**Kick-off: mobile robot with a collaborative arm**

Event and hospitality companies want a robot that drives up to a table in front of guests, takes champagne glasses by the stem and stacks them. Between shows they will fit tools of their own. We will build a driverless base carrying a six-axis collaborative arm with a glass gripper, 60 a year.

**Arm**
- 5 kg at the tool face, tool included, at full stretch; at least 800 mm from the shoulder axis to the last wrist axis.
- Every axis turns at least 150° either way.
- Returns to a taught point within 0.2 mm with the base standing.
- Holds a stem anywhere from 800 to 1,200 mm above the floor, 600 mm from the base's middle.
- Stems of 6 to 12 mm, glasses up to 0.4 kg.
- Tool face to ISO 9409-1-50-4-M6.
- IP54, because drinks get spilt.

**Base**
- Below the arm, at most 600 mm wide and 850 mm long, cables aside. Whole robot under 140 kg.
- 1 m/s on the level; 10 mm sills and 1 in 12 ramps.
- Finds its way without marks on the floor.
- The arm need only reach out when the base stands still, and it must not tip then, with no outriggers for guests to trip over.
- Two hours on its own energy at an average of 500 W. Venues give us 48 V DC from a wall unit; no mains on the robot.

**Safety**
- It works unfenced among people. Stop functions to PL d, ISO 13849-1.
- From full speed it stops within 0.8 m on a clean dry floor.
- With a flat battery, staff must be able to push it away.

We are a small robot builder with our own assembly, wiring and test bays. Around us are the usual suppliers: foundries, forges, moulders, extruders, machinists, sheet-metal and press shops, printing bureaus, gear cutters, spring makers, board houses and finishers.

---

**How high the arm must stand**

I start with the glass. With the tool pointing down, the gripper's pads hang 165 mm below the tool face, and the tool face 138 mm below the wrist. A stem at 1,200 mm therefore puts the wrist at about 1,503 mm. I choose 408 mm for the upper arm and 376 mm for the forearm, 784 mm together. The last wrist axis lies another 140 mm out, so the reach is 924 mm.

With the arm bolted straight to the deck, its shoulder axis would be at 550 mm, and the wrist would need 953 mm of arm. That fails. So the arm stands on a riser whose top is at 755 mm, with the shoulder axis at 897 mm. The wrist is then 606 mm above it, which leaves √(784² − 606²) = 497 mm sideways, plus 140 mm of wrist and up to 171 mm of finger.

A welded riser would need a jig and would fix every bracket's place. I take 40 × 40 mm slotted 6063 profile, sawn, drilled and tapped. Customers can hang things in its slots. The posts stand only 100 mm apart across the base. A sideways arm moment of 150 N·m puts about 150/0.1 × 320/420 = 1.1 kN into a rear post, and even the 445 N·m of the tipping check would put in only 3.4 kN; an M8 screw of class 8.8 bears 21 kN. Sway is the open question.

**Driving over sills, then standing still**

Two driven wheels of 200 mm on the midline let the base turn on the spot, with four swivel castors at the corners. If the wheels were fixed, the foot of a 1 in 12 ramp would leave them hanging: the front castors rise 244/12 = 20 mm, the middle about 10 mm. So each wheel rides on a swing arm of its own with about 14.5 mm of travel either way. A coil spring at 310 mm from the pivot gives about 120 N, which is 260 N at the tyre; with the drive's own weight I count on roughly 320 N.

At 1.26 m/s the wheels turn twice a second. The ramp asks 1,130/12 = 94 N, or 4.7 N·m per wheel. Slowing at 1.5 m/s² asks 173 N, or 8.6 N·m. The gearmotors are rated at 15 N·m.

The springs create a new problem. They carry 640 N of the robot's 1,130 N, so the castors have only 490 N to lose before the base leans: 490 × 0.162 = 80 N·m sideways. I estimate that the level arm asks 150 N·m sideways and 170 N·m fore and aft. Ballast would have to add some 45 kg, which breaks the mass limit. Instead, each swing arm gets a lock. A toothed sector on its tail turns a 12-tooth pinion, held by a spring-applied 4 N·m brake. The ratio is 280/12, so the lock holds 4 × 23.3/0.14 = 666 N at the tyre. The base then stands on six rigid wheels and resists about 1,130 × 0.195 = 220 N·m sideways and about 250 N·m or more fore and aft. A coil without current doesn't prove that its brake has shut, and with both locks stuck open the base would lean at 80 N·m again. So each brake has a switch on its armature plate. The control lets the arm reach out only when both switches report a shut lock, and expects each to change over whenever its lock opens, so that a stuck switch is found.

**Six joints in two sizes**

With the arm level, the second joint holds 10 kg of upper arm at 0.20 m, 3.7 kg at 0.70 m, 3.8 kg at 0.85 m and 6.4 kg at 0.92 m (the 5 kg and, to be safe, the tool's own 1.4 kg again): about 135 N·m. The elbow holds about 60 N·m, the first wrist joint about 15.

A planetary gear with 3 arcminutes of play would move the tool 0.8 mm at this reach. So I use hollow strain wave reducers of 100 to 1: size 25 in the three large joints and size 17 in the three small ones. The large motor gives 2.4 × 100 × 0.75 = 180 N·m without a pause. The large reducer is rated at 87 N·m at 2,000 rpm, but it bears 140 on average and 204 at peak. The next size would fatten and load the arm, but this one works above its continuous rating at full stretch. There its life falls to (87/135)³ = 27% of the rated one; it must be worked out for the real duty, and the next size fitted if it is too short. The small reducers have 24 N·m against 15.

Each joint is a core built on the bench: a frameless motor in a turned aluminium carrier, a hollow C45 shaft, and the reducer's crossed-roller bearing carrying the link. A disc brake would add length, so a spring-lifted pin catches a three-armed star on the rotor. The star sits in a slip clutch, set in the large joints to 1.8 N·m, or 180 N·m at the joint: above the 135 needed, below the 204 peak. A tube through the middle protects the wires and brings the output's angle to an encoder at the rear, so the control sees the link itself.

The housings turn corners inside. Milling them from solid would waste most of the block and leave rooms that a cutter can't reach; die-casting tools make no sense for 60 sets. They are sand cast in A356 with 4.5 or 4 mm walls, and only the fits, faces and holes are machined. Plain turned 6061 tubes, 100 × 4 and 78 × 3 mm, join them by glue and screws. At 135 N·m the larger sees 135,000/27,800 = 5 MPa, so stiffness and handling set its wall. The caps are printed in PA12. Rubber bands cover the coupling screws and wipe the gap between links.

**Holding a stem**

A flat gearmotor turns one pinion between two racks. Its 0.65 N·m at 5.4 mm radius gives 60 N on each rack. The pads sit 171 mm to the side, so that the gripper stays clear of the stack. That offset costs friction in the jaw guides, and I expect only about 22 N at a pad. A 0.4 kg glass weighs 3.9 N and needs a friction of 0.09. The pads open to 24 mm and have a groove that keeps the stem upright.

Spills can run in past the jaws. A lip seal round the motor's shaft keeps them on the side of the racks, and the motor's case and plug are closed as well. The web between motor and racks is 4.5 mm thick, as 3 mm would take the motor's 2 mm collar but not the 2 mm seal too.

**Chassis, skins and wiring**

The floor is 8 mm steel, which keeps weight low and takes threads. Walls, bulkheads and top are laser-cut 5052. The skins are vacuum-formed ABS with 1.5° of draft. The battery, 48 V × 25 Ah = 1.2 kWh, slides in from the rear. Scanner, sonar, safety controller, drivers, computers, castors, wheels and the base's brakes are bought.

Power and CAN run through the hollow of every joint, from drive board to drive board, and end on the tool board. This board also feeds and commands the gripper, as leads along the outside of the arm could be caught. The gripper gives 0.65 N·m × 4.2 rad/s = 2.7 W, and I allow 15 W with its losses. A 20 W converter from 48 to 24 V, 25.4 mm square and 10 mm high, fits into the 20 mm between the board and the tool flange's floor. One lead leaves the flange through a gland and bows over to the gripper's plug. The leads to the wheels and their brakes hang in bows that follow the swing arms.

**Assembly and service**

The chassis goes together first, then electronics, drives and locks, then skins, riser and boxes. The arm is built on the bench from shoulder to gripper, set on its foot, wired, and capped last. Once the side panel, wheel, lock and spring are off, one clamp screw frees a swing arm, which slides off sideways with its gearmotor. Any joint's board is reached by removing its cap.

**Check against the brief**

- Payload 5 kg: met on torque, 135 N·m against the motor's 180; the second joint's reducer life is to be worked out, then tested.
- Reach 924 mm against 800: met. Stem heights at 600 mm: met, with about 800 mm available at 1,200 mm height.
- Axis travel ±175°: met by each joint in itself, but missed by the whole robot in low poses, where the riser, the boxes and the controller's case are in the arm's way. The control must keep the links clear, as there are no hard end stops. Question to the buyer: are 150° in the higher poses enough, and less at the second joint, where the upper arm or elbow would meet the riser, a box or the case first?
- Repeating within 0.2 mm: to be tested, riser sway included.
- Stems and glass mass: met by calculation on dry glass, where rubber grips with 0.5 or more against the 0.09 needed; pad force and wet stems to be tested. Tool face, four M6 on 50 mm: met.
- IP54: to be tested on the arm's joints; missed by the gripper, whose jaws run in open slots. Its gearmotor is sealed at shaft and plug, so that spills reach only the racks and the pinion. The slots need wipers or a bellows before release.
- Width 494 mm over the side stop button, length 730 mm over the rear safety edge, against 600 and 850: met.
- Mass: estimated at 115 kg against 140, met; the first robot must be weighed, as it may come out some kilos heavier.
- Speed 1.26 m/s: met, but only with the arm folded, else 0.3 m/s. How far it may stand out then, with the locks open and the base leaning at 80 N·m, has to be worked out. Sills and ramps: met on travel, 14.5 mm against 10, traction to be tested.
- Finding its way: laser scanner, to be tested on site.
- Tipping: met by calculation with the arm at rest and both locks shut, tilt test to follow. Missed with the arm in motion. The masses that load the second joint come to 13.7 kg·m and 10.4 kg·m² about it. If it peaks at 204 N·m with the arm upright, it also pushes the shoulder sideways with 204 × 13.7/10.4 = 270 N, 0.9 m above the floor: about 445 N·m in all, against 220. One fixed cap on its torque can't cure this, as it would have to lie near 100 N·m, and the level arm asks 135. So the cap must follow the arm's pose, and the arm's speed must be capped too; how low, slip clutch included, has to be worked out for the hardest stop, and it costs acceleration and pace.
- Energy: 1,200/500 = 2.4 h, met with a new battery, but missed once it has lost more than a sixth of its capacity. The battery must be replaced once a yearly test shows that it would fall under 1,000 Wh before the next. 48 V charging without mains on board: met.
- Working unfenced among people: to be tested, above all the arm's force in a collision.
- PL d: to be validated. The front skirt is no switch; the scanner alone guards that end.
- Stopping: 1.26²/(2 × 1.5) = 0.53 m plus reaction time; to be tested, as it asks a tyre friction of 173/640 = 0.27, and roughly a third once braking has unloaded the trailing swing arms.
- Pushing by hand: not shown yet. A small separate battery frees the wheel brakes for 14.4 Wh/12 W = 1.2 h, but the push that the gearboxes ask must be measured. The swing locks stay shut, so the wheels can't follow sills and ramps; we must ask the buyer whether level floors are enough.
- Volume: the processes suit 60 a year; not costed.

Two more points stay open. The braked tyres hold only about 640 × 0.5 × 0.2 = 64 N·m of twist, so the first joint must start and stop gently. Its torque needs a cap below that, and its slip clutch, which lets go only at 180 N·m, a weaker spring, as thinner shims alone can't bring it that low. And the gripper's lead, short as it is, stands some 35 mm out from the tool flange in its bow, where it can still catch on something; it needs a guard, or an angled gland and plug.

**Open points**

Not yet in the model that follows:
- The caps on the second joint's torque and on the arm's speed: these hold up its release.
- The first joint's torque cap and softer clutch.
- The seal over the gripper's slots, and the guard for its lead.

design.py (build123d, millimetres) builds the pieces and their assembly, and ends with product, the parts list, where each made piece names the folder of its shop programs. Its other words: bodies: what moves as one, the first standing still; joins: how the copies of a body hold; joints: a tree, each at 0 in the pose drawn; stops: copies that meet at the end of a range; couples: gears, screws, belts and cables; followers: pushed along until they touch; rolls: how it runs on the floor; springs: their two ends; cables: drawn only; order: each copy with the way it comes from, and how far; show: about six seconds of the product at work; along: threaded on before the wire is fixed; yearly: how many are made in a year; spec: the ratings, loads, sizes and flows of such a product; drives: what moves each axis; tools: tool points with their payload. Part 1 of 5:

FILE: design.py
"""Mobile manipulator: a laser-guided base, a riser of slotted profile and a six-axis 5 kg arm with a glass gripper."""

from collections import defaultdict
from functools import cache
from math import atan, cos, degrees, hypot, pi, radians, sin, tan
from types import SimpleNamespace

from build123d import *


# ---------------------------------------------------------------- arm
UPPER_ARM, FOREARM = 408, 376  # between the axes
ARM_Y = 0  # J1 on the riser
YAW, LEAN, BEND = 14, 45, 97
TRAVEL = 175  # each joint, either side of the upright pose
RATIO = 100

# A joint's z runs toward its output from the reducer's seat; its x runs out through the side port.
LARGE = SimpleNamespace(
    name="Large", d=122, wall=4.5, port_z=-71, screw=4, radial=12, fin=11, speed=150,
    band_d=117, band_w=14, band=(121.5, 114.5), flange_d=110, flange_top=35, dish_d=76, dish_z=28, neck_d=94, neck=9,
    frame=25, rated=87, peak=204, grams=(1428, 420, 200),  # strain wave reducer of the high-torque series
    gear_d=115, gear_t=9, gear_pcd=102, body_d=90, body_z=-27.5, out_z=21, out_d=76, out_pcd=57,
    in_z=-33.5, in_d=42, in_pcd=35.5, in_bore=29, in_shaft=35,
    stator_d=85, stack=23, coil=5.5, rim=2.2, gap_d=63, rotor_bore=51, motor_nm=2.4, ohms=0.16, motor_grams=(291, 170, 191),
    seat=4, carrier_d=94, carrier_z=-79.5, hub=31, bearing="6805", bearing_size=(25, 37, 7),
    tail_d=23, star_r=33, clutch_d=32, clutch_spring=(0.4, 185), circlip=(22, 1.2, 2.9),  # the star slips at 1.8 N m
    tube=(19, 15), ring_d=38, post_r=38, posts=(60, 180, 300), dowels=(30, 210),
    board_d=96, pole=5, terminal_x=24, window=(-21.5, 27.5), lead_r=38, lead_angle=131, lead_sleeve=(8, 6), lead_d=2, amps=12,
    encoder_window=(-14, -32), sockets={"rotor encoder": (-10, -24), "output encoder": (-18, -24), "brake": (-15.5, 14.5), "thermistor": (-22, 14.5)})
SMALL = SimpleNamespace(
    name="Small", d=88, wall=4, port_z=-63, screw=3, radial=8, fin=9, speed=180,
    band_d=85, band_w=10, band=(88.8, 83.3), flange_d=78, flange_top=30, dish_d=50, dish_z=26, neck_d=66, neck=8,
    frame=17, rated=24, peak=35, grams=(680, 200, 120),  # strain wave reducer; the drive limits its peak
    gear_d=84, gear_t=7, gear_pcd=74, body_d=64, body_z=-28.5, out_z=20, out_d=54, out_pcd=40,
    in_z=-35.5, in_d=32, in_pcd=25.5, in_bore=19, in_shaft=24,
    stator_d=60, stack=10, coil=4.5, rim=1.8, gap_d=43, rotor_bore=33, motor_nm=0.5, ohms=0.5, motor_grams=(68, 70, 54),
    seat=3, carrier_d=68, carrier_z=-63.5, hub=16, bearing="6803", bearing_size=(17, 26, 5),
    tail_d=15, star_r=22, clutch_d=22, clutch_spring=(0.2, 50), circlip=(14.3, 1, 2.2),  # the star slips at 0.33 N m
    tube=(11, 8), ring_d=26, post_r=26, posts=(37, 143, 217, 323), dowels=(62, 242),
    board_d=65, pole=3.5, terminal_x=15, window=(-12.5, 18), lead_r=26.5, lead_angle=117, lead_sleeve=(7, 5), lead_d=1.6, amps=5,
    encoder_window=(-10, -23.5), sockets={"rotor encoder": (-7.2, -15.8), "output encoder": (-13.6, -15.8), "brake": (-9.3, 9), "thermistor": (-15.7, 9)})
LIP_Z, BAND_Z, PORT_Z = 19, 18.8, 20  # a housing ends, the band's edge presses on it, and the next link begins
GASKET_T, CAP_GAP = 1, 0.7  # the foam under a cap's rim, free and squeezed
GEAR_SCREWS, GEAR_CLOCK = 12, 15  # screws of a reducer's flange and of its output, and the angle of the first
FIT, SLIP, GLUE_GAP = 0.04, 0.1, 0.05  # play of a pilot, of a turned piece in a milled bore, and of a bonded seat
LEAD_IN, PRESS = 0.6, 0.02  # chamfer of a fit, and the grip of a dowel or a bearing
DOWEL, DOWEL_LENGTH, PLATE_DOWEL = 3, 8, 20  # one clocks each coupling, and two long ones locate each encoder plate
DOWEL_SLOT = 0.8  # the dowels of the foot and of the gripper's adapter, and an encoder plate's second, lie in radial slots, this much longer than wide
OUT_SPIGOT, FLANGE_RECESS = 4, 0.7  # the reducer's output stands proud of its case, and is sunk in its flange
PILOT_WALL, PILOT_PLAY, PILOT_DOWEL = 3, 0.02, 15  # a flange's collar centres on that spigot, and a dowel at this angle clocks it
TUBE_SEAT, TUBE_JOURNAL, TUBE_PLAY, TUBE_HUB = 1, 0.3, 0.25, 2.5  # turned off a wire tube's diameter, its play in the bush, and the wall of its hub
BEARING_SUNK, PRELOAD_ROOM, WAVE_BITE = 3, 1.4, 0.2
POST, PLATE_T, BOARD_T = 10, 2, 1.6  # posts, encoder plate and drive board behind the motor
STAR_T, STAR_GAP, STAR_ARMS, STAR_ARM = 1.5, 1, 3, (7, 4)  # brake star, behind the carrier; an arm's width at root and tip
WASHER_T, LINING_T, SHIM_T, TAIL_FLAT, CLUTCH = 1, 0.5, 0.3, 0.7, 6.8  # the star's slip clutch: lined washers, shim, the flat that drives them, and its length
PIN_D, PIN_PLAY, PIN_LENGTH, PIN_SUNK, PIN_STROKE, PIN_ANGLE = 7, 0.2, 7.7, 7.5, 2.5, 90
PIN_SPRING = SimpleNamespace(wire=0.25, outer=4, coils=10, free=12, fitted=6)  # 0.45 N released and 0.26 N locked
SOLENOID_D, SOLENOID_LENGTH, PLUNGER_D, ARMATURE = 10, 15, 1.95, (5, 11)
RING_T, RING_HUB, HEAD_ANGLES, HEAD_HOLES = 3, 4, (270, 180), 12  # encoder rings and read heads
LEAD_SLEEVE, LEAD_SEAT = 12, 2.2  # the sleeve that takes a motor's leads past the star: its length, and its seat in the carrier
NOTCH, ENCODER_WINDOW = (12, 8), (9, 4)  # ways for the bus wires and the encoders' plugs past a board
SHOULDER_PORT, WRIST_1_PORT, WRIST_2_PORT = 80, 72, 52  # from a housing's axis to the middle of the band on its port
SHOULDER_REAR, ARM_REAR, CAP_T = -134, -124, 6  # rear faces of the large housings, and the caps on them
CAP_POSTS = {"Shoulder": 20, "Upper arm": 10, "Wrist": 8}
SADDLE_DEPTH, SADDLE_END, SADDLE_WALL, CREASE_R = 12, 39, 2.5, 12  # the cap over a wrist's mitred corner
UPPER_TUBE = SimpleNamespace(d=100, wall=4, start=80, end=UPPER_ARM - 80, screw=4, count=6)
FORE_TUBE = SimpleNamespace(d=78, wall=3, start=78, end=205, screw=3, count=4)
SPIGOT, SPIGOT_WALL, COVE_R = 22, 6, 2  # the castings' ends inside the tubes, and their inside corners
DRUM_NECK_Z, DRUM_END_Z, DRUM_R = 84, 128, 8  # the forearm's drum at the elbow
FORE_TILT = 3.5  # the forearm leans outward, so that the wrist folds past the shoulder
FOOT_D, FOOT_T, FOOT_PCD, FOOT_TO_J2 = 158, 10, 140, 122
FOOT_PILOT, FOOT_SUNK, FOOT_FLOOR, FOOT_DOWEL = 60, 4, 3, 6  # its spigot in the arm plate carries the arm's socket

# ---------------------------------------------------------------- tool
TOOL_D, TOOL_BORE, GLOW_Z, GLOW_T, GLOW_BORE, TOOL_FACE = 86, 60, 39, 9, 64, 75
TOOL_POSTS = (20, 200)
SLEEVE, SLEEVE_SUNK, SLEEVE_HOLE, GLOW_PLAY = (6, 3.2), 3, 6.5, 0.2  # hollow dowels carry the flange past the light ring
GLOW_SEAL, GLOW_SEAT = (64, 1), 1.2  # an O-ring at each end of the light ring, and the chamfer that presses it into the spigot's corner
TOOL_FLOOR, TOOL_SCREW_R, TOOL_POST_R, TOOL_POST, TOOL_BOARD_D = 10, 37, 21, 20, 56
ISO_PCD, ISO_RECESS, ISO_DOWEL = 50, 31.5, 6  # ISO 9409-1-50-4-M6
ISO_DOWEL_SUNK = 8.5  # the dowel stands in a blind hole, and the gripper's body keeps it there
BUTTON_Z, BUTTON_ANGLES, BUTTON_D, BUTTON_PLUG_R = 59, (-63, -90), 12, 22
TOOL_GLAND, TOOL_LEAD_D, TOOL_SUPPLY = (70, 14), 4, (25.4, 25.4, 10)  # the gripper's lead leaves by a gland (angle, length), turned clear of the deck's converter; its 24 V supply sits on the tool board
ADAPTER_D, ADAPTER_T = 63, 8
GRIP_BODY, GRIP_END, GRIP_COVER_T, GRIP_SCREWS = (57, 60), 52, 6, (47, 19)
GRIP_MOTOR, GRIP_WEB, GRIP_MOTOR_HOLES = (43, 30), (38.5, 43), 35
GRIP_SEAL = (10, 5, 2)  # in the web, between the motor's collar and the pinion
GRIP_PLUG, GRIP_PLUG_Z, GRIP_SOCKET = (10, 30), 22, (8, 7)  # the leads' plug, and its M8 x 1 socket in the motor's side
GRIP_FLUTES = (25, 6, 2.5)  # in the body's sides: pitch, radius and depth
MODULE, TEETH, RACK_BACK, RACK_ENDS, JAW_R = 0.6, 18, 16.5, (-24.5, 17.5), 2.5
STROKE = (-3, 10)  # of each jaw, shut and open; the pads meet 1 before the stop
LUG_X, LUG_Y, LUG_END, LUG_HOLES = 8.5, (-2, 8), 76, (63.5, 71.5)
RIB_END = GRIP_END + GRIP_COVER_T - 0.5  # the greased rib that guides a jaw in the cover, over its whole length
FINGER_T, PAD, PAD_AT = 8, (28, 10, 6), (171, 165.5)  # the pads stand 4 apart, and open to 24
PAD_VEE = (4, 1.2)  # width and depth of the groove that holds a stem upright
FINGER = [(-56, 59, 2), (72, 59, 4), (152, 160, 6), (185, 160, 2), (185, 171, 2), (54, 171, 4), (-56, 72, 2)]
FINGER_WINDOWS = [[(-36, 76, 3), (54, 76, 4), (54, 157, 3)], [(72, 76, 3), (139, 160, 3), (72, 160, 4)]]

# ---------------------------------------------------------------- base
BODY_PLAN = (244, 224, 292, 343, 55)  # half width at the middle, corner x and y, half length, corner radius
BUMPER_PLAN = (245, 238, 298, 352, 45)
SKIRT_Z, BUMPER_TOP, SKIRT_TOP, SLOT_TOP, SHELL_TOP = 38, 171, 211, 215, 367
SKIN_T, DRAFT, SHOULDER_R, LEDGE_R, SEAM_Y, SEAM = 3, 1.5, 14, 6, 169, 2
SIDE_TOP = 362  # trim line of the side panels
DISC_Z, DISC_X, DISC_D, DISC_T, HALO_D, RECESS_D = 200, 233, 174, 8, 200, 206
DISC_SCREWS = [(-40, 245), (40, 245), (0, 272)]
SONAR_X, SONAR_Z, SONAR_SIZE = (-92, -62, 62, 92), 56, 22
SONAR_NOTCH = [(-130, 30, 0), (130, 30, 0), (130, 60, 8), (108, 77, 12), (-108, 77, 12), (-130, 60, 8)]
REAR_SONAR_X, REAR_SONAR_Z, REAR_SONAR = 70, 150, (18, 25)  # two on the stern and one on each corner: hole and depth
EDGE_Z, EDGE_DEPTH, EDGE_LEAD_X = (50, 90), 35, 92  # the safety edge across the stern
TRIM_R, TRIM_W, TRIM_T, TRIM_Z = 118, 8, 2.8, 457  # the black arc at the top of the nose
TRIM_GLUE, TRIM_LAND = 0.3, 16  # its glue line, and the land in its middle that sets it
SHELL_SCREWS = [(-120, -240), (120, -240), (-60, -280), (60, -280)]
SKIRT_POSTS = [(-205, -208), (205, -208), (-108, -294), (108, -294)]
FLOOR_Z, SLAB_T, FLOOR_INSET, TOP_Z, TOP_INSET = 100, 8, 18, 356, 27  # chassis
WALL_X, WALL_T, WALL_R, WALL_Y, WALL_FOOT_X, WALL_TOP_X = 150, 5, 7.5, 155, 104, 205
WALL_FOOT_SCREWS, WALL_TOP_SCREWS = (118, (-100, -65, 65, 100)), (-135, -35, 35, 135)
BULKHEAD_Y, BULKHEAD_T, BULKHEAD_Z, BULKHEAD_LEG, BULKHEAD_SCREWS = 55, 3, (125, 345), 36, (79, (200, 315))
WHEEL_D, WHEEL_W, TRACK, AXLE_D, KEY = 200, 50, 400, 20, (6, 28)
MOTOR_D, MOTOR_PILOT, MOTOR_PCD, MOTOR_GAP, WHEEL_GAP = 80, 50, 66, 48, 110
SWING_T, SWING_R, SWING_TILT, SWING_TRAVEL = 17.8, 145, 15, 6  # the arms rise from a low pivot; a wheel travels 14.5 either way
PIVOT_D, PIVOT_SEAT, PIVOT_BOSS, THRUST = 20, 17, 18, (24, 1.5)  # each arm is clamped on a stub shaft of its own, against a thrust washer
PIVOT_BUSH, PIVOT_BLOCK, PIVOT_SCREWS, PIVOT_SUNK = (23, 30, 1.5, 15), (60, 58), (40, 40), 12.5  # bush: outside, flange, its thickness, and body
SPRING_R, SPRING_TILT, BLOCK, BLOCK_HOLES, STOP_PIN, BUFFER = 310, 20, (24, 40, 25), 24, (12, 80), (15, 15)
WHEEL_SPRING = SimpleNamespace(wire=2.2, outer=20, coils=24, free=171, fitted=103)  # 320 N on each tyre, with the drive's own weight
# Each swing arm has a lock: a toothed sector on its tail turns a pinion, which a brake holds when its power is off.
SECTOR = SimpleNamespace(module=2, teeth=280, shift=-0.3, cut=11, t=6, angle=8, heel=(242, 24), screws=(251, 266), tail=283)  # teeth of a whole wheel, and those that are cut
LOCK = SimpleNamespace(module=SECTOR.module, teeth=12, shift=-SECTOR.shift, face=5, gap=1.5, journal=12, seat=11, key=(4, 12), circlip=(10.5, 1, 1.8))  # its pinion
LOCK_BUSH, BRACKET_T, BRACKET_R, BRACKET_FOOT, BRACKET_SCREWS = (14, 20, 1, 8), 9.8, 44, (-19, 35), (-10, 26)
LOCK_BRAKE = SimpleNamespace(d=87, length=36.3, pcd=72, sleeve=8, disc=(62, 6), hub=(24, 18))  # 4 N m, which is 660 N at the tyre
CASTOR_AT, CASTOR_D, CASTOR_TRAIL, CASTOR_HOLES = (162, 244), 75, 24, (51.5, 61.5)  # as far out as they can swivel inside the skirts
LINER_T, LINER_FOOT, LINER_SCREWS, LINER_INSET, LAMP_X = 2, 26, (-70, 70), 14, 218
SCANNER_Y, SCANNER_D, SCANNER_HOLES = -252, 90, 56
HARNESS_AT, HARNESS_D, BULKHEAD_LEAD, SONAR_LEAD = (0, 150), 30, (112, 200), (75, -298)  # the base's leads rise to the controller here
BATTERY, BATTERY_Y = ((170, 210, 200), (186, 160)), 175
COMPUTER, COMPUTER_Z = ((170, 110, 55), (186, 90)), 285
DRIVER, DRIVER_Z = ((110, 90, 34), (126, 40)), 200
RELEASE_BATTERY, RELEASE_BATTERY_Z = ((170, 30, 30), (186, 0)), 330
FLOOR_UNIT, SAFETY_UNIT = ((44, 45, 72), (60, 0)), ((64, 45, 72), (80, 0))
FLOOR_UNITS = {-72: ("Safety controller", SAFETY_UNIT), -24: ("Contactor", FLOOR_UNIT), 24: ("Contactor", FLOOR_UNIT), 72: ("Fuse holder", FLOOR_UNIT)}
FLOOR_UNIT_Y, UNIT_FLANGE = -108, 3

# ---------------------------------------------------------------- riser
RAIL, SLOT, SLOT_LIP, SLOT_DEPTH, RAIL_CORE, RAIL_SINK = 40, 8.2, 4.5, 12.25, 6.8, 12.5  # 40 x 40 profile, slot 8
DECK_Z, DECK_X, DECK_FRONT, DECK_REAR, DECK_BOLTS = 368, 187, -320, 200, (-70, 0, 70)
POST_X, POST_Y, RISER_TOP = 50, 100, 755
GUSSET, GUSSET_T, GUSSET_HOLE = (40, 36), 5, 22
ARM_PLATE, ARM_PLATE_BOLTS = (160, 180, 20), 144
SIGN, SIGN_Z = (130, 92, 2), 546
BOX, BOX_T, BOX_R, BOX_X, BOX_Y, BOX_TAB = (124, 346, 225), 1.5, 1.5, 221, -119, 22
BOX_BOLTS, BOX_SCREWS, BOX_SOCKETS, SOCKET_D, CLIP = (-145, -75, 75, 145), (18, 13), {-1: (76, 110), 1: (57, 67)}, 20, (32, 22, 14)
BOX_UNIT, BOX_UNIT_X = ((230, 56, 170), (246, 0)), 85
BOX_STOP, BOX_STOP_LEAD = (11, 100), (38, 18)  # a second stop button on the right box's outer wall, and its lead's grommet at the back
CONVERTER, CONVERTER_Y = ((76, 40, 125), (96, 0)), 160
CASE, CASE_R, CASE_X, CASE_Y = (330, 374, 85), (36, 30), 15, 222  # one half of the controller's case
CASE_POSTS, CASE_POST, CASE_PLATE, CASE_BOLTS = (240, (70, 310)), 80, (300, 340, 4), (-138, -105, 105, 138)
CASE_UNIT, CASE_UNIT_Z = ((170, 170, 58), (186, 150)), 190
CLAMP_X, CLAMP_EYE, CLAMP_T = 70, (13, 4.1), 1.6  # grips the charging lead on the cross rail
TIE_W, TIE_T, TIE_BITE = 4.8, 1.2, 0.3  # cable ties
COIL = (160, -195, 72)  # middle and radius of the spare cable on the right box
TETHER_D, SERVICE_D = 8, 3  # the tether's two leads
TETHER_TIES = [((345, 85, 232), (5, -3, -8)), ((428, 25, 120), (7, -3, -6)), ((492, 0, 75), (8, -4, -5))]  # place and heading
CASE_GROMMET, CASE_TOP_GROMMET, STOP_Z, STOP_POSTS = 305, (122, 36), 310, 80
PANEL_HOLE, PANEL_BUTTONS, SWITCH_X, SWITCH_BODY = 22.5, {"Reset button": -80, "Brake release button": 80}, 55, (48, 48, 60)  # on the case's back
ANTENNA_AT, ANTENNA = (100, 198), (12, 18, 50)  # on the back of the radio's box: stud, diameter and length

DECK_TOP = DECK_Z + RAIL
FLOOR_TOP = FLOOR_Z + SLAB_T
SWING_X = WALL_X + 3.1  # inner face of a swing arm
PIVOT = (-SWING_R * cos(radians(SWING_TILT)), WHEEL_D / 2 - SWING_R * sin(radians(SWING_TILT)))
PITCH_R = MODULE * TEETH / 2
UP, DOWN = (Align.CENTER, Align.CENTER, Align.MIN), (Align.CENTER, Align.CENTER, Align.MAX)
PITCH = {2: 0.4, 2.5: 0.45, 3: 0.5, 4: 0.7, 5: 0.8, 6: 1, 8: 1.25}
CLEAR = {2: 2.4, 3: 3.4, 4: 4.5, 5: 5.5, 6: 6.6, 8: 9}
CLINCH = {4: (5.4, 7.9, 2), 5: (6.4, 8.7, 2), 6: (8.7, 11, 4)}  # hole, body, height


# ================================================================ sketches and holes
def outline(points):
    """A face through (x, y) corners; a third number rounds that corner."""
    face = Face(Wire.make_polygon([p[:2] for p in points]))
    for p in points:
        if len(p) > 2 and p[2]:
            face = face.fillet_2d(p[2], [face.vertices().sort_by_distance((*p[:2], 0))[0]])
    return face if face.normal_at().Z > 0 else -face


def broken(points):
    """The (r, z) corners of a turned profile; a third number is a chamfer."""
    out = []
    for k, p in enumerate(points):
        for q in (points[k - 1], points[(k + 1) % len(points)]) if len(p) > 2 else ():
            part = p[2] / hypot(q[0] - p[0], q[1] - p[1])
            out.append((p[0] + (q[0] - p[0]) * part, p[1] + (q[1] - p[1]) * part))
        out += [p] * (len(p) == 2)
    return out


def half_section(points):
    return Plane.XZ * outline(broken(points))


def tube_profile(outer, inner, z0, z1, edge=0.3):
    return [(inner / 2, z0, edge), (outer / 2, z0, edge), (outer / 2, z1, edge), (inner / 2, z1, edge)]


def ring_of(radius, angles, z=0, flip=False):
    """Places round the z axis, looking up, or down if flipped."""
    return [Rot(0, 0, a) * Pos(radius, 0, z) * Rot(180 * flip, 0, 0) for a in angles]


def spaced(count, first=0):
    return [first + 360 * k / count for k in range(count)]


def radial(radius, angles, z):
    """Places on a cylinder's face, looking outward."""
    return [Rot(0, 0, a) * Pos(radius, 0, z) * Rot(0, 90, 0) for a in angles]


def grid(pitch_x, pitch_y):
    return sorted({(i * pitch_x / 2, j * pitch_y / 2) for i in (-1, 1) for j in (-1, 1)})


def dowel_slot(d, pcd):
    """Clocks a piece that a spigot or another dowel places: a close fit on the dowel's sides, and free along the radius."""
    with BuildSketch() as slot:
        with Locations((pcd / 2, 0)):
            SlotCenterToCenter(DOWEL_SLOT, d + FIT / 2)
    return slot.sketch


def drill(d, depth):
    Cylinder(d / 2, depth, align=DOWN, mode=Mode.SUBTRACT)


def cut_turned(points):
    add(Solid.revolve(half_section(points), 360, Axis.Z), mode=Mode.SUBTRACT)


def tap_blind(size, depth):
    """A thread of that depth, with the tap drill two pitches deeper."""
    core, end = (size - PITCH[size]) / 2, depth + 2 * PITCH[size]
    cut_turned([(0, 1), (size / 2, 1), (size / 2, -depth), (core, -depth), (core, -end), (0, -end - core * tan(radians(20)))])


def countersink(size, depth):
    """Takes an ISO 10642 head."""
    head, hole = 1.12 * size, CLEAR[size] / 2
    cut_turned([(0, 0.5), (head + 0.5, 0.5), (hole, hole - head), (hole, -depth), (0, -depth)])


def counterbore(size, d, sunk, depth):
    drill(d, sunk)
    drill(CLEAR[size], depth)


def turned(points):
    with BuildPart() as piece:
        revolve(half_section(points), Axis.Z)
    return piece.part


def bent_strip(points, t, r):
    """The section of a bent sheet. points: its face on the left of the way they run; square bends of inside radius r."""
    ways = [(Vector(*b) - Vector(*a)).normalized() for a, b in zip(points, points[1:])]
    rights = [Vector(w.Y, -w.X) for w in ways]
    near, far = [], []
    for k, p in enumerate(points):
        inside = 0 < k < len(points) - 1
        shift = rights[k - 1] + rights[k] if inside else rights[min(k, len(rights) - 1)]
        left_turn = inside and ways[k - 1].cross(ways[k]).Z > 0
        near.append((*p, inside * (r if left_turn else r + t)))
        far.append((p[0] + t * shift.X, p[1] + t * shift.Y, inside * (r + t if left_turn else r)))
    return outline(near + far[::-1])


# ================================================================ arm: housings, tubes and caps
def band_middle(m):
    return PORT_Z + m.band_w / 2


def port_frame(m, reach):
    """Where the joint that a housing's port takes lies in that housing."""
    return Plane((reach + band_middle(m), 0, m.port_z), (0, 0, 1), (-1, 0, 0)).location


def tube_frame(z, tilt=0):
    """Along a link's tube, from a joint's axis."""
    return Pos(0, 0, z) * Rot(0, -tilt, 0) * Plane((0, 0, 0), (0, 0, 1), (1, 0, 0)).location


def coupling_screws(m):
    return radial(m.band_d / 2, spaced(m.radial, 180 / m.radial), band_middle(m))


def coupling_dowel(m):
    return Pos(0, (m.flange_d + m.neck_d) / 4, m.flange_top)


def tube_screws(tube, at):
    return radial(tube.d / 2, spaced(tube.count, 180 / tube.count), at)


def spigot_d(tube):
    return tube.d - 2 * tube.wall - 2 * GLUE_GAP


def spigot_bore(tube):
    return tube.d - 2 * tube.wall - 2 * SPIGOT_WALL


def socket_profile(m, neck_d):
    """The bore that takes an output flange, and the neck behind its shoulder."""
    r = m.flange_d / 2
    return [(0, PORT_Z), (r + LEAD_IN, PORT_Z), (r, PORT_Z + LEAD_IN), (r, m.flange_top), (neck_d / 2, m.flange_top),
            (neck_d / 2, m.flange_top + m.neck + 1), (0, m.flange_top + m.neck + 1)]


def cut_coupling_holes(m, at):
    with Locations(*[at * p for p in coupling_screws(m)]):
        countersink(m.screw, 6)
    with Locations(at * coupling_dowel(m) * Rot(180, 0, 0)):
        drill(DOWEL + 0.1, m.neck + 2)


def cut_socket(m, at):
    with Locations(at):
        cut_turned(socket_profile(m, m.neck_d))
        cut_turned([
            (m.band_d / 2, PORT_Z), (m.d / 2 + 1, PORT_Z), (m.d / 2 + 1, PORT_Z + m.band_w), (m.band_d / 2, PORT_Z + m.band_w)])
    cut_coupling_holes(m, at)


def cut_core_seat(m):
    """Lip, seat and pilot bore for a joint's core, with the threads of the reducer's screws."""
    lip, pilot = m.gear_d / 2 + 0.2, m.carrier_d / 2
    cut_turned([(0, LIP_Z), (lip, LIP_Z), (lip, -m.seat), (pilot + LEAD_IN, -m.seat), (pilot, -m.seat - LEAD_IN),
                (pilot, -m.seat - m.fin - 1), (0, -m.seat - m.fin - 1)])
    with Locations(*ring_of(m.gear_pcd / 2, spaced(GEAR_SCREWS, GEAR_CLOCK), -m.seat)):
        drill(m.screw, m.fin + 2)


def cut_spigot(tube, at, root):
    """The step on which a tube is bonded and screwed."""
    r = spigot_d(tube) / 2
    with Locations(at):
        cut_turned([(r, root), (tube.d / 2 + 1, root), (tube.d / 2 + 1, root + SPIGOT), (r - LEAD_IN, root + SPIGOT), (r, root + SPIGOT - LEAD_IN)])
    with Locations(*[at * p for p in tube_screws(tube, root + SPIGOT / 2)]):
        drill(tube.screw, tube.wall + SPIGOT_WALL + 2)


def branch(at, d, length):
    with Locations(at):
        Cylinder(d / 2, length, align=UP, rotation=(0, 0, 90))


def blend_branch(part, barrel_d, branch_d, z, radius):
    """Rounds the seam in which a branch along x meets a barrel."""
    def on_seam(p):
        return abs(hypot(p.X, p.Y) - barrel_d / 2) < 0.01 and abs(hypot(p.Y, p.Z - z) - branch_d / 2) < 0.01
    fillet([e for e in part.edges() if all(on_seam(e @ t) for t in (0.2, 0.5, 0.8))], radius)


@cache
def tee(barrel_d, z0, z1, branch_d, z, length, radius):
    """A barrel from z0 to z1 with a blended branch along x at height z."""
    with BuildPart() as body:
        with Locations((0, 0, z0 - 30)):
            Cylinder(barrel_d / 2, z1 - z0 + 60, align=UP, rotation=(0, 0, 180))
        branch(tube_frame(z) * Rot(0, 0, 90), branch_d, length)
        if radius:
            blend_branch(body, barrel_d, branch_d, z, radius)
        with Locations((0, 0, z0)):
            Box(4 * length, 2 * barrel_d, z1 - z0, align=UP, mode=Mode.INTERSECT)
    return body.part


@cache
def mitre(d, front, length):
    """Two cylinders that meet in a mitre: one down from z = front, the other out along x."""
    corner = Plane((0, 0, SMALL.port_z), z_dir=(-1, 0, 1))
    with BuildPart() as barrel:
        with Locations((0, 0, front)):
            Cylinder(d / 2, front - SMALL.port_z + d, align=DOWN, rotation=(0, 0, 90))
        split(bisect_by=corner, keep=Keep.TOP)
    with BuildPart() as body:
        branch(tube_frame(SMALL.port_z) * Pos(0, 0, -d), d, length + d)
        split(bisect_by=corner, keep=Keep.BOTTOM)
        add(barrel.part)
    return body.part


def coved(room, *planes):
    """Rounds the corners in which a cored room ends on these planes."""
    for plane in planes:
        room = room.fillet(COVE_R, [e for e in room.edges() if all(abs(plane.to_local_coords(e @ t).Z) < 0.001 for t in (0.2, 0.5, 0.8))])
    return room


def fin_face(m):
    return Plane.XY.offset(-m.seat - m.fin)


def saddle_zone(gap=0):
    """The corner of a wrist housing that its cap fills."""
    return Solid.make_box(100, 100, 50, Plane((SADDLE_END - gap - 100, -50, SMALL.port_z - SADDLE_DEPTH - gap - 50)))


def port_face(m, reach):
    return reach + m.band_w / 2


def port_room(m, reach):
    """How far a housing's room runs out toward its port."""
    return reach + band_middle(m) - m.flange_top - m.neck


SHOULDER_PORT_D = LARGE.d - 2
DRUM_NECK_AT, FORE_NECK_AT = tube_frame(DRUM_NECK_Z, FORE_TILT), tube_frame(SMALL.port_z, FORE_TILT)
FORE_NECK = FOREARM / cos(radians(FORE_TILT)) - FORE_TUBE.end  # from J4 to the seam of the forearm
FORE_TAPER = (48, 110)  # the neck narrows between these


def shoulder_skin(front=LIP_Z, rear=SHOULDER_REAR, more=0):
    return tee(LARGE.d, rear, front, SHOULDER_PORT_D, LARGE.port_z, port_face(LARGE, SHOULDER_PORT) + more, 0)


def shoulder_room():
    m = LARGE
    end = port_room(m, SHOULDER_PORT)
    return coved(tee(m.d - 2 * m.wall, SHOULDER_REAR - 5, -m.seat - m.fin, SHOULDER_PORT_D - 2 * m.wall - 4, m.port_z, end, 0), fin_face(m), Plane.YZ.offset(end))


def make_shoulder_housing():
    with BuildPart() as housing:
        add(shoulder_skin())
        add(shoulder_room(), mode=Mode.SUBTRACT)
        cut_core_seat(LARGE)
        cut_socket(LARGE, port_frame(LARGE, SHOULDER_PORT))
    return housing.part


def arm_skin(front=LIP_Z, rear=ARM_REAR, more=0):
    return tee(LARGE.d, rear, front, UPPER_TUBE.d, LARGE.port_z, UPPER_TUBE.start + SPIGOT + more, 6)


def arm_room():
    m = LARGE
    return coved(tee(m.d - 2 * m.wall, ARM_REAR - 5, -m.seat - m.fin, spigot_bore(UPPER_TUBE), m.port_z, UPPER_TUBE.start + SPIGOT + 5, 4), fin_face(m))


def make_upper_arm_housing():
    with BuildPart() as housing:
        add(arm_skin())
        add(arm_room(), mode=Mode.SUBTRACT)
        cut_core_seat(LARGE)
        cut_spigot(UPPER_TUBE, tube_frame(LARGE.port_z), UPPER_TUBE.start)
    return housing.part


def drum_skin(front=PORT_Z, more=0):
    with BuildPart() as drum:
        with Locations((0, 0, front)):
            Cylinder(LARGE.d / 2, DRUM_END_Z - front, align=UP, rotation=(0, 0, 180))
        fillet(drum.edges().sort_by(Axis.Z)[-1], DRUM_R)
        branch(DRUM_NECK_AT * Rot(0, 0, 90), FORE_TUBE.d, FORE_TUBE.start + SPIGOT + more)
    return drum.part


def drum_room():
    m = LARGE
    with BuildPart() as room:
        with Locations((0, 0, m.flange_top + m.neck)):
            Cylinder(m.d / 2 - m.wall, DRUM_END_Z - m.wall - m.flange_top - m.neck, align=UP, rotation=(0, 0, 180))
        fillet(room.edges().sort_by(Axis.Z)[-1], DRUM_R - m.wall)
        branch(DRUM_NECK_AT * Rot(0, 0, 90), spigot_bore(FORE_TUBE), FORE_TUBE.start + SPIGOT + 5)
    return coved(room.part, Plane.XY.offset(m.flange_top + m.neck))


def make_elbow_drum():
    with BuildPart() as drum:
        add(drum_skin())
        add(drum_room(), mode=Mode.SUBTRACT)
        cut_socket(LARGE, Location())
        cut_spigot(FORE_TUBE, DRUM_NECK_AT, FORE_TUBE.start)
    return drum.part


def fore_neck(diameters, stations):
    """Tapers from the mitre to the tube, and turns into its line."""
    rest = FORE_NECK_AT * turned([(0, stations[1]), *[(d / 2, x) for d, x in zip(diameters[1:], stations[1:])], (0, stations[-1])])
    with BuildPart() as neck:
        loft([at * Pos(0, 0, x) * Face(Wire.make_circle(d / 2)) for at, x, d in zip((tube_frame(SMALL.port_z), FORE_NECK_AT), stations, diameters)], ruled=True)
        add(rest)
    return neck.part


def forearm_skin(front=LIP_Z, more=0):
    with BuildPart() as skin:
        add(mitre(SMALL.d, front, FORE_TAPER[0]))
        add(fore_neck((SMALL.d, FORE_TUBE.d, FORE_TUBE.d), (*FORE_TAPER, FORE_NECK + SPIGOT + more)))
    return skin.part


def forearm_room():
    m, bore = SMALL, spigot_bore(FORE_TUBE)
    wide, slim = m.d - 2 * m.wall, FORE_TUBE.d - 2 * m.wall
    with BuildPart() as room:
        add(mitre(wide, -m.seat - m.fin, FORE_TAPER[0]))
        add(fore_neck((wide, slim, slim, bore, bore), (*FORE_TAPER, FORE_NECK - 25, FORE_NECK - 5, FORE_NECK + SPIGOT + 5)))
    return coved(room.part, fin_face(m))


def make_forearm_housing():
    with BuildPart() as housing:
        add(forearm_skin())
        add(forearm_room(), mode=Mode.SUBTRACT)
        add(saddle_zone(), mode=Mode.SUBTRACT)
        cut_core_seat(SMALL)
        cut_spigot(FORE_TUBE, FORE_NECK_AT, FORE_NECK)
    return housing.part


def wrist_skin(reach, front=LIP_Z, more=0):
    return mitre(SMALL.d, front, port_face(SMALL, reach) + more)


def wrist_room(reach, less=0):
    m = SMALL
    return coved(mitre(m.d - 2 * m.wall - less, -m.seat - m.fin, port_room(m, reach)), fin_face(m))


def wrist_housing(reach):
    with BuildPart() as housing:
        add(wrist_skin(reach))
        add(wrist_room(reach), mode=Mode.SUBTRACT)
        add(saddle_zone(), mode=Mode.SUBTRACT)
        cut_core_seat(SMALL)
        cut_socket(SMALL, port_frame(SMALL, reach))
    return housing.part


def make_wrist_1_housing():
    return wrist_housing(WRIST_1_PORT)


def make_wrist_2_housing():
    return wrist_housing(WRIST_2_PORT)


def link_tube_profile(tube):
    return tube_profile(tube.d, tube.d - 2 * tube.wall, tube.start, tube.end, LEAD_IN)


def link_tube_screws(tube):
    return tube_screws(tube, tube.start + SPIGOT / 2) + tube_screws(tube, tube.end - SPIGOT / 2)


def link_tube(tube):
    with BuildPart() as piece:
        revolve(half_section(link_tube_profile(tube)), Axis.Z)
        with Locations(*link_tube_screws(tube)):
            countersink(tube.screw, tube.wall + 2)
    return piece.part


def make_upper_arm_tube():
    return link_tube(UPPER_TUBE)


def make_forearm_tube():
    return link_tube(FORE_TUBE)


def board_z(m):
    """The drive board's front face."""
    return m.carrier_z - 2 * POST - PLATE_T


def post_end(m, kind):
    return board_z(m) - BOARD_T - CAP_POSTS[kind]


CAP_SEAT = 3  # under the head of a cap's screw


def make_large_cap():
    """The housing ends at z = 0, and the cap's face is below."""
    m, top = LARGE, post_end(LARGE, "Upper arm") - ARM_REAR
    lip = m.d / 2 - m.wall - 1
    with BuildPart() as cap:
        revolve(Plane.XZ * outline([(0, -CAP_T), (m.d / 2, -CAP_T, CAP_T - 1), (m.d / 2, -CAP_GAP), (lip, -CAP_GAP), (lip, 3), (lip - 0.8, 4),
                                    (lip - 2.5, 4), (lip - 2.5, 3 - CAP_T, 2), (0, 3 - CAP_T)]), Axis.Z)
        with Locations(*ring_of(m.post_r, m.posts, top)):
            Cylinder(5.5, top + CAP_T - 1, align=DOWN)
        with Locations(*ring_of(m.post_r, m.posts, -CAP_T, flip=True)):
            counterbore(3, 6.5, top + CAP_T - CAP_SEAT, 30)
    return cap.part


def saddle_body(d, radius):
    with BuildPart() as body:
        add(mitre(d, 0, SADDLE_END + 10))
        add(saddle_zone(CAP_GAP), mode=Mode.INTERSECT)
        fillet([e for e in body.edges() if all(abs((e @ t).X - (e @ t).Z + SMALL.port_z) < 0.01 for t in (0.2, 0.5, 0.8))], radius)
    return body.part


def make_wrist_cap():
    m, top = SMALL, post_end(SMALL, "Wrist")
    skin = saddle_body(m.d, CREASE_R)
    with BuildPart() as bosses:
        with Locations(*ring_of(m.post_r, m.posts, top)):
            Cylinder(4.75, 15, align=DOWN)
        add(mitre(m.d - SADDLE_WALL, 0, SADDLE_END + 10), mode=Mode.INTERSECT)
    with BuildPart() as cap:
        add(skin)
        add(saddle_body(m.d - 2 * SADDLE_WALL, CREASE_R - SADDLE_WALL), mode=Mode.SUBTRACT)
        add(bosses.part)
        with Locations(*ring_of(m.post_r, m.posts, top - CAP_SEAT - 15, flip=True)):
            counterbore(3, 6.5, 15, 20)
    return cap.part


def make_large_cap_gasket():
    return turned([p[:2] for p in tube_profile(LARGE.d - 1, LARGE.d - 7, -CAP_GAP, GASKET_T - CAP_GAP)])


def make_wrist_cap_gasket():
    with BuildPart() as gasket:
        add(mitre(SMALL.d - 1, 0, SADDLE_END + 10))
        add(mitre(SMALL.d - 2 * SADDLE_WALL, 1, SADDLE_END + 11), mode=Mode.SUBTRACT)
        add(saddle_zone(CAP_GAP - GASKET_T) - saddle_zone(CAP_GAP), mode=Mode.INTERSECT)
    return gasket.part


def band(m):
    """Stretched over the ring of screws and the gap of a coupling; its greased edge wipes on the housing's lip, and seals the joint."""
    return turned([p[:2] for p in tube_profile(*m.band, BAND_Z, PORT_Z + m.band_w)])


def make_large_band():
    return band(LARGE)


def make_small_band():
    return band(SMALL)


FOOT_Z = FOOT_TO_J2 + LARGE.port_z  # the foot's sole, in the frame of J1


def foot_profile():
    m = LARGE
    r, top, pilot, end, hole = m.flange_d / 2, PORT_Z + m.band_w, (FOOT_PILOT - FIT) / 2, FOOT_Z + FOOT_SUNK, SOCKET_D / 2 + 0.1
    well = FOOT_PILOT / 2 - 5
    return [(r, PORT_Z, LEAD_IN), (m.band_d / 2, PORT_Z, 0.3), (m.band_d / 2, top), (m.d / 2, top, 0.3), (m.d / 2, FOOT_Z - FOOT_T),
            (FOOT_D / 2, FOOT_Z - FOOT_T, 2), (FOOT_D / 2, FOOT_Z, LEAD_IN), (pilot, FOOT_Z), (pilot, end, LEAD_IN), (hole, end, 0.3), (hole, end - FOOT_FLOOR),
            (well, end - FOOT_FLOOR), (well, FOOT_Z - FOOT_FLOOR, 0.3), (m.neck_d / 2, FOOT_Z - FOOT_FLOOR), (m.neck_d / 2, m.flange_top, 0.3), (r, m.flange_top)]


def make_foot():
    with BuildPart() as foot:
        revolve(half_section(foot_profile()), Axis.Z)
        with Locations(*coupling_screws(LARGE)):
            countersink(LARGE.screw, 6)
        with Locations(coupling_dowel(LARGE) * Rot(180, 0, 0)):
            drill(DOWEL + 0.1, FOOT_Z)
        with Locations(*ring_of(FOOT_PCD / 2, spaced(4, 45), FOOT_Z)):
            drill(CLEAR[8], FOOT_T)
        extrude(Plane.XY.offset(FOOT_Z) * dowel_slot(FOOT_DOWEL, FOOT_PCD), amount=-FOOT_T, mode=Mode.SUBTRACT)
    return foot.part


# ================================================================ arm: the inside of a joint
def tube_seat(m):
    return m.tube[0] - TUBE_SEAT


def flange_profile(m):
    """The pilot and the wire tube's seat are bored in one chucking."""
    r, relief, bore = (m.flange_d - SLIP) / 2, m.in_shaft / 2 + 1, tube_seat(m) / 2
    face, pilot, collar = m.out_z - FLANGE_RECESS, (m.out_d + PILOT_PLAY) / 2, m.out_z - OUT_SPIGOT + 0.5
    return [(bore, m.out_z + 1.5, 0.3), (relief, m.out_z + 1.5), (relief, m.out_z, 0.3), (pilot, m.out_z), (pilot, collar, 0.3), (pilot + PILOT_WALL, collar, 0.3),
            (pilot + PILOT_WALL, face), (r, face, 0.3), (r, m.flange_top, LEAD_IN), (bore, m.flange_top, 0.3)]


def flange_hub_d(m):
    return tube_seat(m) + 2 * TUBE_HUB


def flange_screws(m):
    return ring_of(m.out_pcd / 2, spaced(GEAR_SCREWS), m.dish_z)


def pilot_dowel(m, z):
    return ring_of(m.out_pcd / 2, [PILOT_DOWEL], z)[0]


def output_flange(m):
    with BuildPart() as flange:
        revolve(half_section(flange_profile(m)), Axis.Z)
        cut_turned([p[:2] for p in tube_profile(m.dish_d, flange_hub_d(m), m.dish_z, m.flange_top)])
        with Locations(*flange_screws(m)):
            drill(CLEAR[m.screw], 10)
        with Locations(*radial(m.flange_d / 2, spaced(m.radial, 180 / m.radial), band_middle(m))):
            tap_blind(m.screw, 2.5 * m.screw)
        with Locations(coupling_dowel(m), pilot_dowel(m, m.dish_z)):
            drill(DOWEL - PRESS, 20)
    return flange.part


def make_large_output_flange():
    return output_flange(LARGE)


def make_small_output_flange():
    return output_flange(SMALL)


def tube_end(m):
    return board_z(m) - BOARD_T


def output_ring_z(m):
    """The wire tube's shoulder for the output's encoder ring."""
    return m.carrier_z - POST - PLATE_T - 1


def wire_tube_profile(m):
    body, bore, journal = m.tube[0] / 2, m.tube[1] / 2, (m.tube[0] - TUBE_JOURNAL) / 2
    tail, nose, step = (tube_seat(m) - FIT / 2) / 2, tube_seat(m) / 2 + PRESS, m.carrier_z - POST + 2
    return [(bore, tube_end(m), 0.4), (tail, tube_end(m), 0.3), (tail, output_ring_z(m)), (journal, output_ring_z(m)), (journal, step), (body, step),
            (body, m.out_z + 1.5), (nose, m.out_z + 1.5), (nose, m.flange_top, 0.3), (bore, m.flange_top, 0.4)]


def wire_tube(m):
    """Pressed into the flange up to its shoulder, it shields the wires from the rotor, and brings the output's angle to the rear encoder."""
    return turned(wire_tube_profile(m))


def make_large_wire_tube():
    return wire_tube(LARGE)


def make_small_wire_tube():
    return wire_tube(SMALL)


def rotor_z(m):
    """The magnet ring's front face; the stator's stack begins 2 behind it."""
    return m.in_z - 1.5


def stack_z(m):
    return rotor_z(m) - 2 - m.stack


def bearing_z(m):
    """The rear bearing's rear face."""
    return m.carrier_z + BEARING_SUNK


def tail_z(m):
    """The rotor shaft's shoulder for the clutch."""
    return m.carrier_z - STAR_GAP + LINING_T + WASHER_T


def shaft_end(m):
    return tail_z(m) - CLUTCH - RING_T


def circlip_groove(m):
    """Diameter, rear wall and width, to DIN 471."""
    return m.circlip[0], tail_z(m) - CLUTCH, m.circlip[1] + 0.1


def shaft_profile(m):
    bore, hub, journal, collar = m.tube[0] / 2 + 0.4, (m.rotor_bore - GLUE_GAP) / 2, m.bearing_size[0] / 2 + PRESS / 4, m.rotor_bore / 2 + 2
    pilot, tail, step = m.in_d / 2 + FIT / 2, (m.tail_d - FIT) / 2, bearing_z(m) + m.bearing_size[2]
    return [(bore, m.in_z, 0.3), (pilot, m.in_z), (pilot, m.in_z + 2, 0.3), (collar, m.in_z + 2, 0.3), (collar, rotor_z(m), 0.3), (hub, rotor_z(m)),
            (hub, m.in_z - m.hub, LEAD_IN), (journal + 1, m.in_z - m.hub), (journal + 1, step), (journal, step), (journal, tail_z(m), 0.2),
            (tail, tail_z(m)), (tail, shaft_end(m), 0.3), (bore, shaft_end(m), 0.2)]


def rotor_shaft(m):
    groove_d, wall, width = circlip_groove(m)
    with BuildPart() as shaft:
        revolve(half_section(shaft_profile(m)), Axis.Z)
        cut_turned([p[:2] for p in tube_profile(m.tail_d + 2, groove_d, wall, wall + width)])
        with Locations(*ring_of(m.in_pcd / 2, spaced(6), m.in_z)):
            drill(CLEAR[3], m.hub)
        with Locations((m.tail_d / 2 - TAIL_FLAT, 0, tail_z(m))):  # the flat that drives the clutch's washers
            Box(5, m.tail_d, 10, align=(Align.MIN, Align.CENTER, Align.MAX), mode=Mode.SUBTRACT)
    return shaft.part


def make_large_rotor_shaft():
    return rotor_shaft(LARGE)


def make_small_rotor_shaft():
    return rotor_shaft(SMALL)


def carrier_floor(m):
    return BEARING_SUNK + m.bearing_size[2] + 0.5


def carrier_profile(m):
    """The reducer locates the rotor, so the rear bearing's outer ring floats in its seat, on a wave washer."""
    mouth, seat, outer, race = (m.body_d + FIT) / 2, (m.stator_d + GLUE_GAP) / 2, (m.carrier_d - SLIP) / 2, (m.bearing_size[1] + FIT / 2) / 2
    room, floor, ledge = m.stator_d / 2 - m.rim + 1, m.carrier_z + carrier_floor(m), bearing_z(m) - PRELOAD_ROOM
    return [(mouth, 0, LEAD_IN), (m.gear_d / 2 - 0.3, 0, 0.3), (m.gear_d / 2 - 0.3, -m.seat, LEAD_IN), (outer, -m.seat), (outer, m.carrier_z, LEAD_IN),
            (race - 1.5, m.carrier_z, 0.3), (race - 1.5, ledge), (race, ledge), (race, floor, 0.3), (room, floor), (room, stack_z(m)),
            (seat, stack_z(m)), (seat, m.body_z - 1, LEAD_IN), (mouth, m.body_z - 1)]


def pin_place(m, z):
    """The brake pin's axis, looking rearward."""
    return ring_of(m.star_r - 1, [PIN_ANGLE], z, flip=True)[0]


def solenoid_place(m, z):
    """Its plunger passes outside the star, and bears on the rim of the pin's head."""
    return ring_of(m.star_r + 1.5, [PIN_ANGLE], z, flip=True)[0]


def lead_place(m, z):
    """Where the motor's leads leave the carrier, looking rearward."""
    return ring_of(m.lead_r, [m.lead_angle], z, flip=True)[0]


def motor_carrier(m):
    with BuildPart() as carrier:
        revolve(half_section(carrier_profile(m)), Axis.Z)
        with Locations(*ring_of(m.gear_pcd / 2, spaced(GEAR_SCREWS, GEAR_CLOCK))):
            drill(CLEAR[m.screw], m.seat)
        with Locations(*ring_of(m.post_r, m.posts, m.carrier_z, flip=True)):
            drill(3, carrier_floor(m))
        with Locations(*ring_of(m.post_r, m.dowels, m.carrier_z, flip=True)):
            drill(DOWEL - PRESS, carrier_floor(m))
        with Locations(pin_place(m, m.carrier_z)):
            drill(PIN_D, PIN_SUNK)
        with Locations(lead_place(m, m.carrier_z)):
            drill(m.lead_sleeve[1], carrier_floor(m))
            drill(m.lead_sleeve[0] + SLIP, LEAD_SEAT)
    return carrier.part


def make_large_motor_carrier():
    return motor_carrier(LARGE)


def make_small_motor_carrier():
    return motor_carrier(SMALL)

def brake_star(m):
    """Free on the shaft, between the linings of two keyed washers that a wave spring presses on it. When the pin catches one of its springy arms,
    the rotor slips to rest just under the joint's peak torque; the arm's weight and payload ask four fifths of that at most.
    At full speed the gap between two arms lasts 5 ms or more, in which the pin rises through the star's whole thickness."""
    hub, (root, tip) = m.clutch_d / 2, STAR_ARM
    with BuildPart() as star:
        with BuildSketch() as plan:
            Circle(hub)
            with PolarLocations(0, STAR_ARMS):
                add(outline([(hub - 2, -root / 2), (m.star_r, -tip / 2, 0.5), (m.star_r, tip / 2, 0.5), (hub - 2, root / 2)]))
            fillet([v for v in plan.vertices() if abs(hypot(v.X, v.Y) - hub) < 0.01], 2)
            Circle(m.tail_d / 2 + 0.12, mode=Mode.SUBTRACT)
        extrude(amount=STAR_T)
    return star.part


def make_large_brake_star():
    return brake_star(LARGE)


def make_small_brake_star():
    return brake_star(SMALL)


def clutch_washer(m):
    with BuildPart() as washer:
        Cylinder(m.clutch_d / 2, WASHER_T, align=UP)
        extrude(flatted(m.tail_d + 0.24, m.tail_d / 2 - TAIL_FLAT + 0.1), amount=WASHER_T, mode=Mode.SUBTRACT)
    return washer.part


def make_large_clutch_washer():
    return clutch_washer(LARGE)


def make_small_clutch_washer():
    return clutch_washer(SMALL)


PIN_LIFT = 0.3  # off the floor of its bore, when the brake is released
PIN_CUP = PIN_SPRING.fitted - PIN_LIFT


def pin_profile():
    r, cup = (PIN_D - PIN_PLAY) / 2, PIN_SPRING.outer / 2 + 0.2
    return [(cup, 0), (r, 0, 0.3), (r, PIN_LENGTH, 0.1), (0, PIN_LENGTH), (0, PIN_CUP), (cup, PIN_CUP)]


def make_brake_pin():
    """A cup over its spring: without power it rises between the star's arms. The solenoid's plunger only bears on its head."""
    return turned(pin_profile())


def coil_spring(s):
    with BuildPart() as spring:
        Cylinder(s.outer / 2, s.fitted, align=UP)
        Hole(s.outer / 2 - s.wire)
    return spring.part


def make_brake_spring():
    return coil_spring(PIN_SPRING)


def head_place(m, k):
    """The read head of the rotor's ring on the plate's front (0), or of the output's on its back (1)."""
    return ring_of(m.ring_d / 2 + 4.5, [HEAD_ANGLES[k]], m.carrier_z - POST - k * PLATE_T, flip=bool(k))[0]


def notched_disc(d, bore):
    with BuildSketch() as disc:
        Circle(d / 2)
        Circle(bore / 2, mode=Mode.SUBTRACT)
        with Locations((d / 2, 0)):
            RectangleRounded(2 * NOTCH[1], NOTCH[0], 2, mode=Mode.SUBTRACT)
    return disc.sketch


def plate_slot(m):
    """An encoder plate's first dowel places it by a round hole; the second lies in this slot and only clocks it."""
    return Pos(0, 0, m.carrier_z - POST) * Rot(0, 0, m.dowels[1]) * dowel_slot(DOWEL, 2 * m.post_r)


def encoder_plate(m):
    front = m.carrier_z - POST
    with BuildPart() as plate:
        extrude(Plane.XY.offset(front) * notched_disc(2 * m.post_r + 9, bush_d(m)), amount=-PLATE_T)
        with Locations(*ring_of(m.post_r, m.posts, front)):
            drill(CLEAR[3], PLATE_T)
        with Locations(*ring_of(m.post_r, m.dowels[:1], front)):
            drill(DOWEL + FIT / 2, PLATE_T)
        extrude(plate_slot(m), amount=-PLATE_T, mode=Mode.SUBTRACT)
        with Locations(solenoid_place(m, front - PLATE_T)):
            drill(SOLENOID_D, PLATE_T)
        with Locations(*[head_place(m, k) * Pos(0, y) for k in (0, 1) for y in (-HEAD_HOLES / 2, HEAD_HOLES / 2)]):
            drill(2, PLATE_T)
        with BuildSketch(Plane.XY.offset(front)):
            with Locations(*ring_of(m.lead_r + 8, [m.lead_angle])):
                SlotCenterToCenter(20, m.lead_sleeve[1])  # the motor's leads are laid in from the side; its edges keep their sleeve in its seat
            with Locations(*ring_of(m.ring_d / 2 + 4.5, HEAD_ANGLES[:1])):
                SlotOverall(9.5, 3.5)  # passes the front read head's plug
        extrude(amount=-PLATE_T, mode=Mode.SUBTRACT)
    return plate.part


def make_large_encoder_plate():
    return encoder_plate(LARGE)


def make_small_encoder_plate():
    return encoder_plate(SMALL)


def bush_d(m):
    return m.tube[0] + 3


def drive_board(m):
    with BuildPart() as board:
        extrude(notched_disc(m.board_d, bush_d(m)), amount=BOARD_T)
        with Locations(*ring_of(m.post_r, m.posts, BOARD_T)):
            drill(3.2, BOARD_T)
        with BuildSketch():
            with Locations((m.window[0], -m.window[1])):  # the board lies face down
                SlotCenterToCenter(2 * m.pole, 4, rotation=90)  # the leads of motor, thermistor and brake rise here
            with Locations((m.encoder_window[0], -m.encoder_window[1])):
                RectangleRounded(*ENCODER_WINDOW, 1)
        extrude(amount=BOARD_T, mode=Mode.SUBTRACT)
    return board.part


def make_large_drive_board():
    return drive_board(LARGE)


def make_small_drive_board():
    return drive_board(SMALL)


def bush_profile(m):
    """Pressed into the encoder plate from behind, it runs clear of the wire tube, and catches it if the wires pull. z = 0 lies under its flange."""
    r, bore = bush_d(m) / 2 + PRESS, (m.tube[0] - TUBE_JOURNAL + TUBE_PLAY) / 2
    return [(bore, -PLATE_T, 0.3), (r, -PLATE_T, 0.3), (r, 0), (r + 1, 0), (r + 1, 0.8), (bore, 0.8, 0.3)]


def make_large_tube_bush():
    return turned(bush_profile(LARGE))


def make_small_tube_bush():
    return turned(bush_profile(SMALL))


# ---------------------------------------------------------------- bought parts of a joint
def reducer_case(m):
    body, cup, shaft, face = m.body_d / 2, m.out_d / 2 + 0.45, m.in_shaft / 2 + 0.45, m.out_z - OUT_SPIGOT
    with BuildPart() as case:
        revolve(half_section([(shaft, m.body_z), (body, m.body_z, 0.8), (body, 0), (m.gear_d / 2, 0, 0.3), (m.gear_d / 2, m.gear_t, 0.3), (body, m.gear_t),
                              (body, face, 0.8), (cup, face), (cup, 2), (shaft, 2)]), Axis.Z)
        with Locations(*ring_of(m.gear_pcd / 2, spaced(GEAR_SCREWS, GEAR_CLOCK), m.gear_t)):
            drill(m.screw + 0.5, m.gear_t)
    return case.part


def reducer_output(m):
    with BuildPart() as disc:
        revolve(half_section(tube_profile(m.out_d, m.in_shaft + 0.9, 2.3, m.out_z, 0.5)), Axis.Z)
        with Locations(*ring_of(m.out_pcd / 2, spaced(GEAR_SCREWS), m.out_z)):
            drill(m.screw, 1.5 * m.screw)
        with Locations(pilot_dowel(m, m.out_z)):
            drill(DOWEL + 0.1, DOWEL_LENGTH / 2 + 1)
    return disc.part


def reducer_input(m):
    with BuildPart() as shaft:
        revolve(half_section([(m.in_bore / 2, m.in_z), (m.in_d / 2, m.in_z, 0.5), (m.in_d / 2, m.body_z - 0.4), (m.in_shaft / 2, m.body_z - 0.4),
                              (m.in_shaft / 2, m.out_z + 1, 0.5), (m.in_bore / 2, m.out_z + 1)]), Axis.Z)
        with Locations(*ring_of(m.in_pcd / 2, spaced(6), m.in_z, flip=True)):
            drill(3, 4.5)
    return shaft.part


def stator_stack(m):
    with BuildPart() as stack:
        revolve(half_section(tube_profile(m.stator_d, m.gap_d, 0, m.stack, 0.3)), Axis.Z)
        with PolarLocations(m.gap_d / 2, 18):
            Box(2.4, 1.2, m.stack, align=UP, mode=Mode.SUBTRACT)  # slot mouths
    return stack.part


def stator_windings(m):
    outer, inner = m.stator_d / 2 - m.rim, m.gap_d / 2 + 1.3
    with BuildPart() as windings:
        for root, end in ((0, -m.coil), (m.stack, m.stack + m.coil)):
            revolve(half_section([(inner, root), (outer, root), (outer, end, 1.4), (inner, end, 1.4)]), Axis.Z)
            with Locations((0, 0, end)):
                with PolarLocations((outer + inner) / 2, 18):
                    Box(outer - inner + 2, 0.9, 1.5 * m.coil, mode=Mode.SUBTRACT)  # between the coils
    return windings.part


def magnet_rotor(m):
    with BuildPart() as rotor:
        revolve(half_section(tube_profile(m.gap_d - 1.2, m.rotor_bore, -2, m.stack + 2, 0.4)), Axis.Z)
        with Locations((0, 0, m.stack / 2)):
            with PolarLocations(m.gap_d / 2 - 0.6, 20):
                Box(4, 0.5, m.stack + 4, mode=Mode.SUBTRACT)  # between the magnets
    return rotor.part


def bearing_ring(m, outer):
    bore, outside, width = m.bearing_size
    seat, r = (outside if outer else bore) / 2, bore / 2 + 0.16 * (outside - bore) + 0.1 * outer
    return turned([(seat, 0, 0.3), (r, 0, 0.3), (r, 0.3 * width), (r + 0.2 * width, width / 2), (r, 0.7 * width), (r, width, 0.3), (seat, width, 0.3)])


def wave_washer(outer, inner, t, room):
    """Four waves, which press on z = 0 and z = room."""
    rise = (room + WAVE_BITE - t) / 2
    rims = [Edge.make_spline([(d / 2 * cos(a), d / 2 * sin(a), rise * (1 + cos(4 * a)) - WAVE_BITE / 2) for a in map(radians, spaced(40))], periodic=True)
            for d in (inner, outer)]
    with BuildPart() as washer:
        extrude(Face.make_surface_from_curves(*rims), amount=t, dir=(0, 0, 1))
    return washer.part


def preload_size(m):
    return m.bearing_size[1] - 0.4, m.bearing_size[1] - 4.6, 0.3


def preload_washer(m):
    return wave_washer(*preload_size(m), PRELOAD_ROOM)


def clutch_spring_size(m):
    return m.clutch_d - 1, m.tail_d + 0.3, m.clutch_spring[0]


def clutch_spring(m):
    """It is squeezed by 0.7 or more, so that 0.1 of wear costs an eighth of its force."""
    return wave_washer(*clutch_spring_size(m), CLUTCH - 2 * (WASHER_T + LINING_T) - STAR_T - SHIM_T - m.circlip[1])
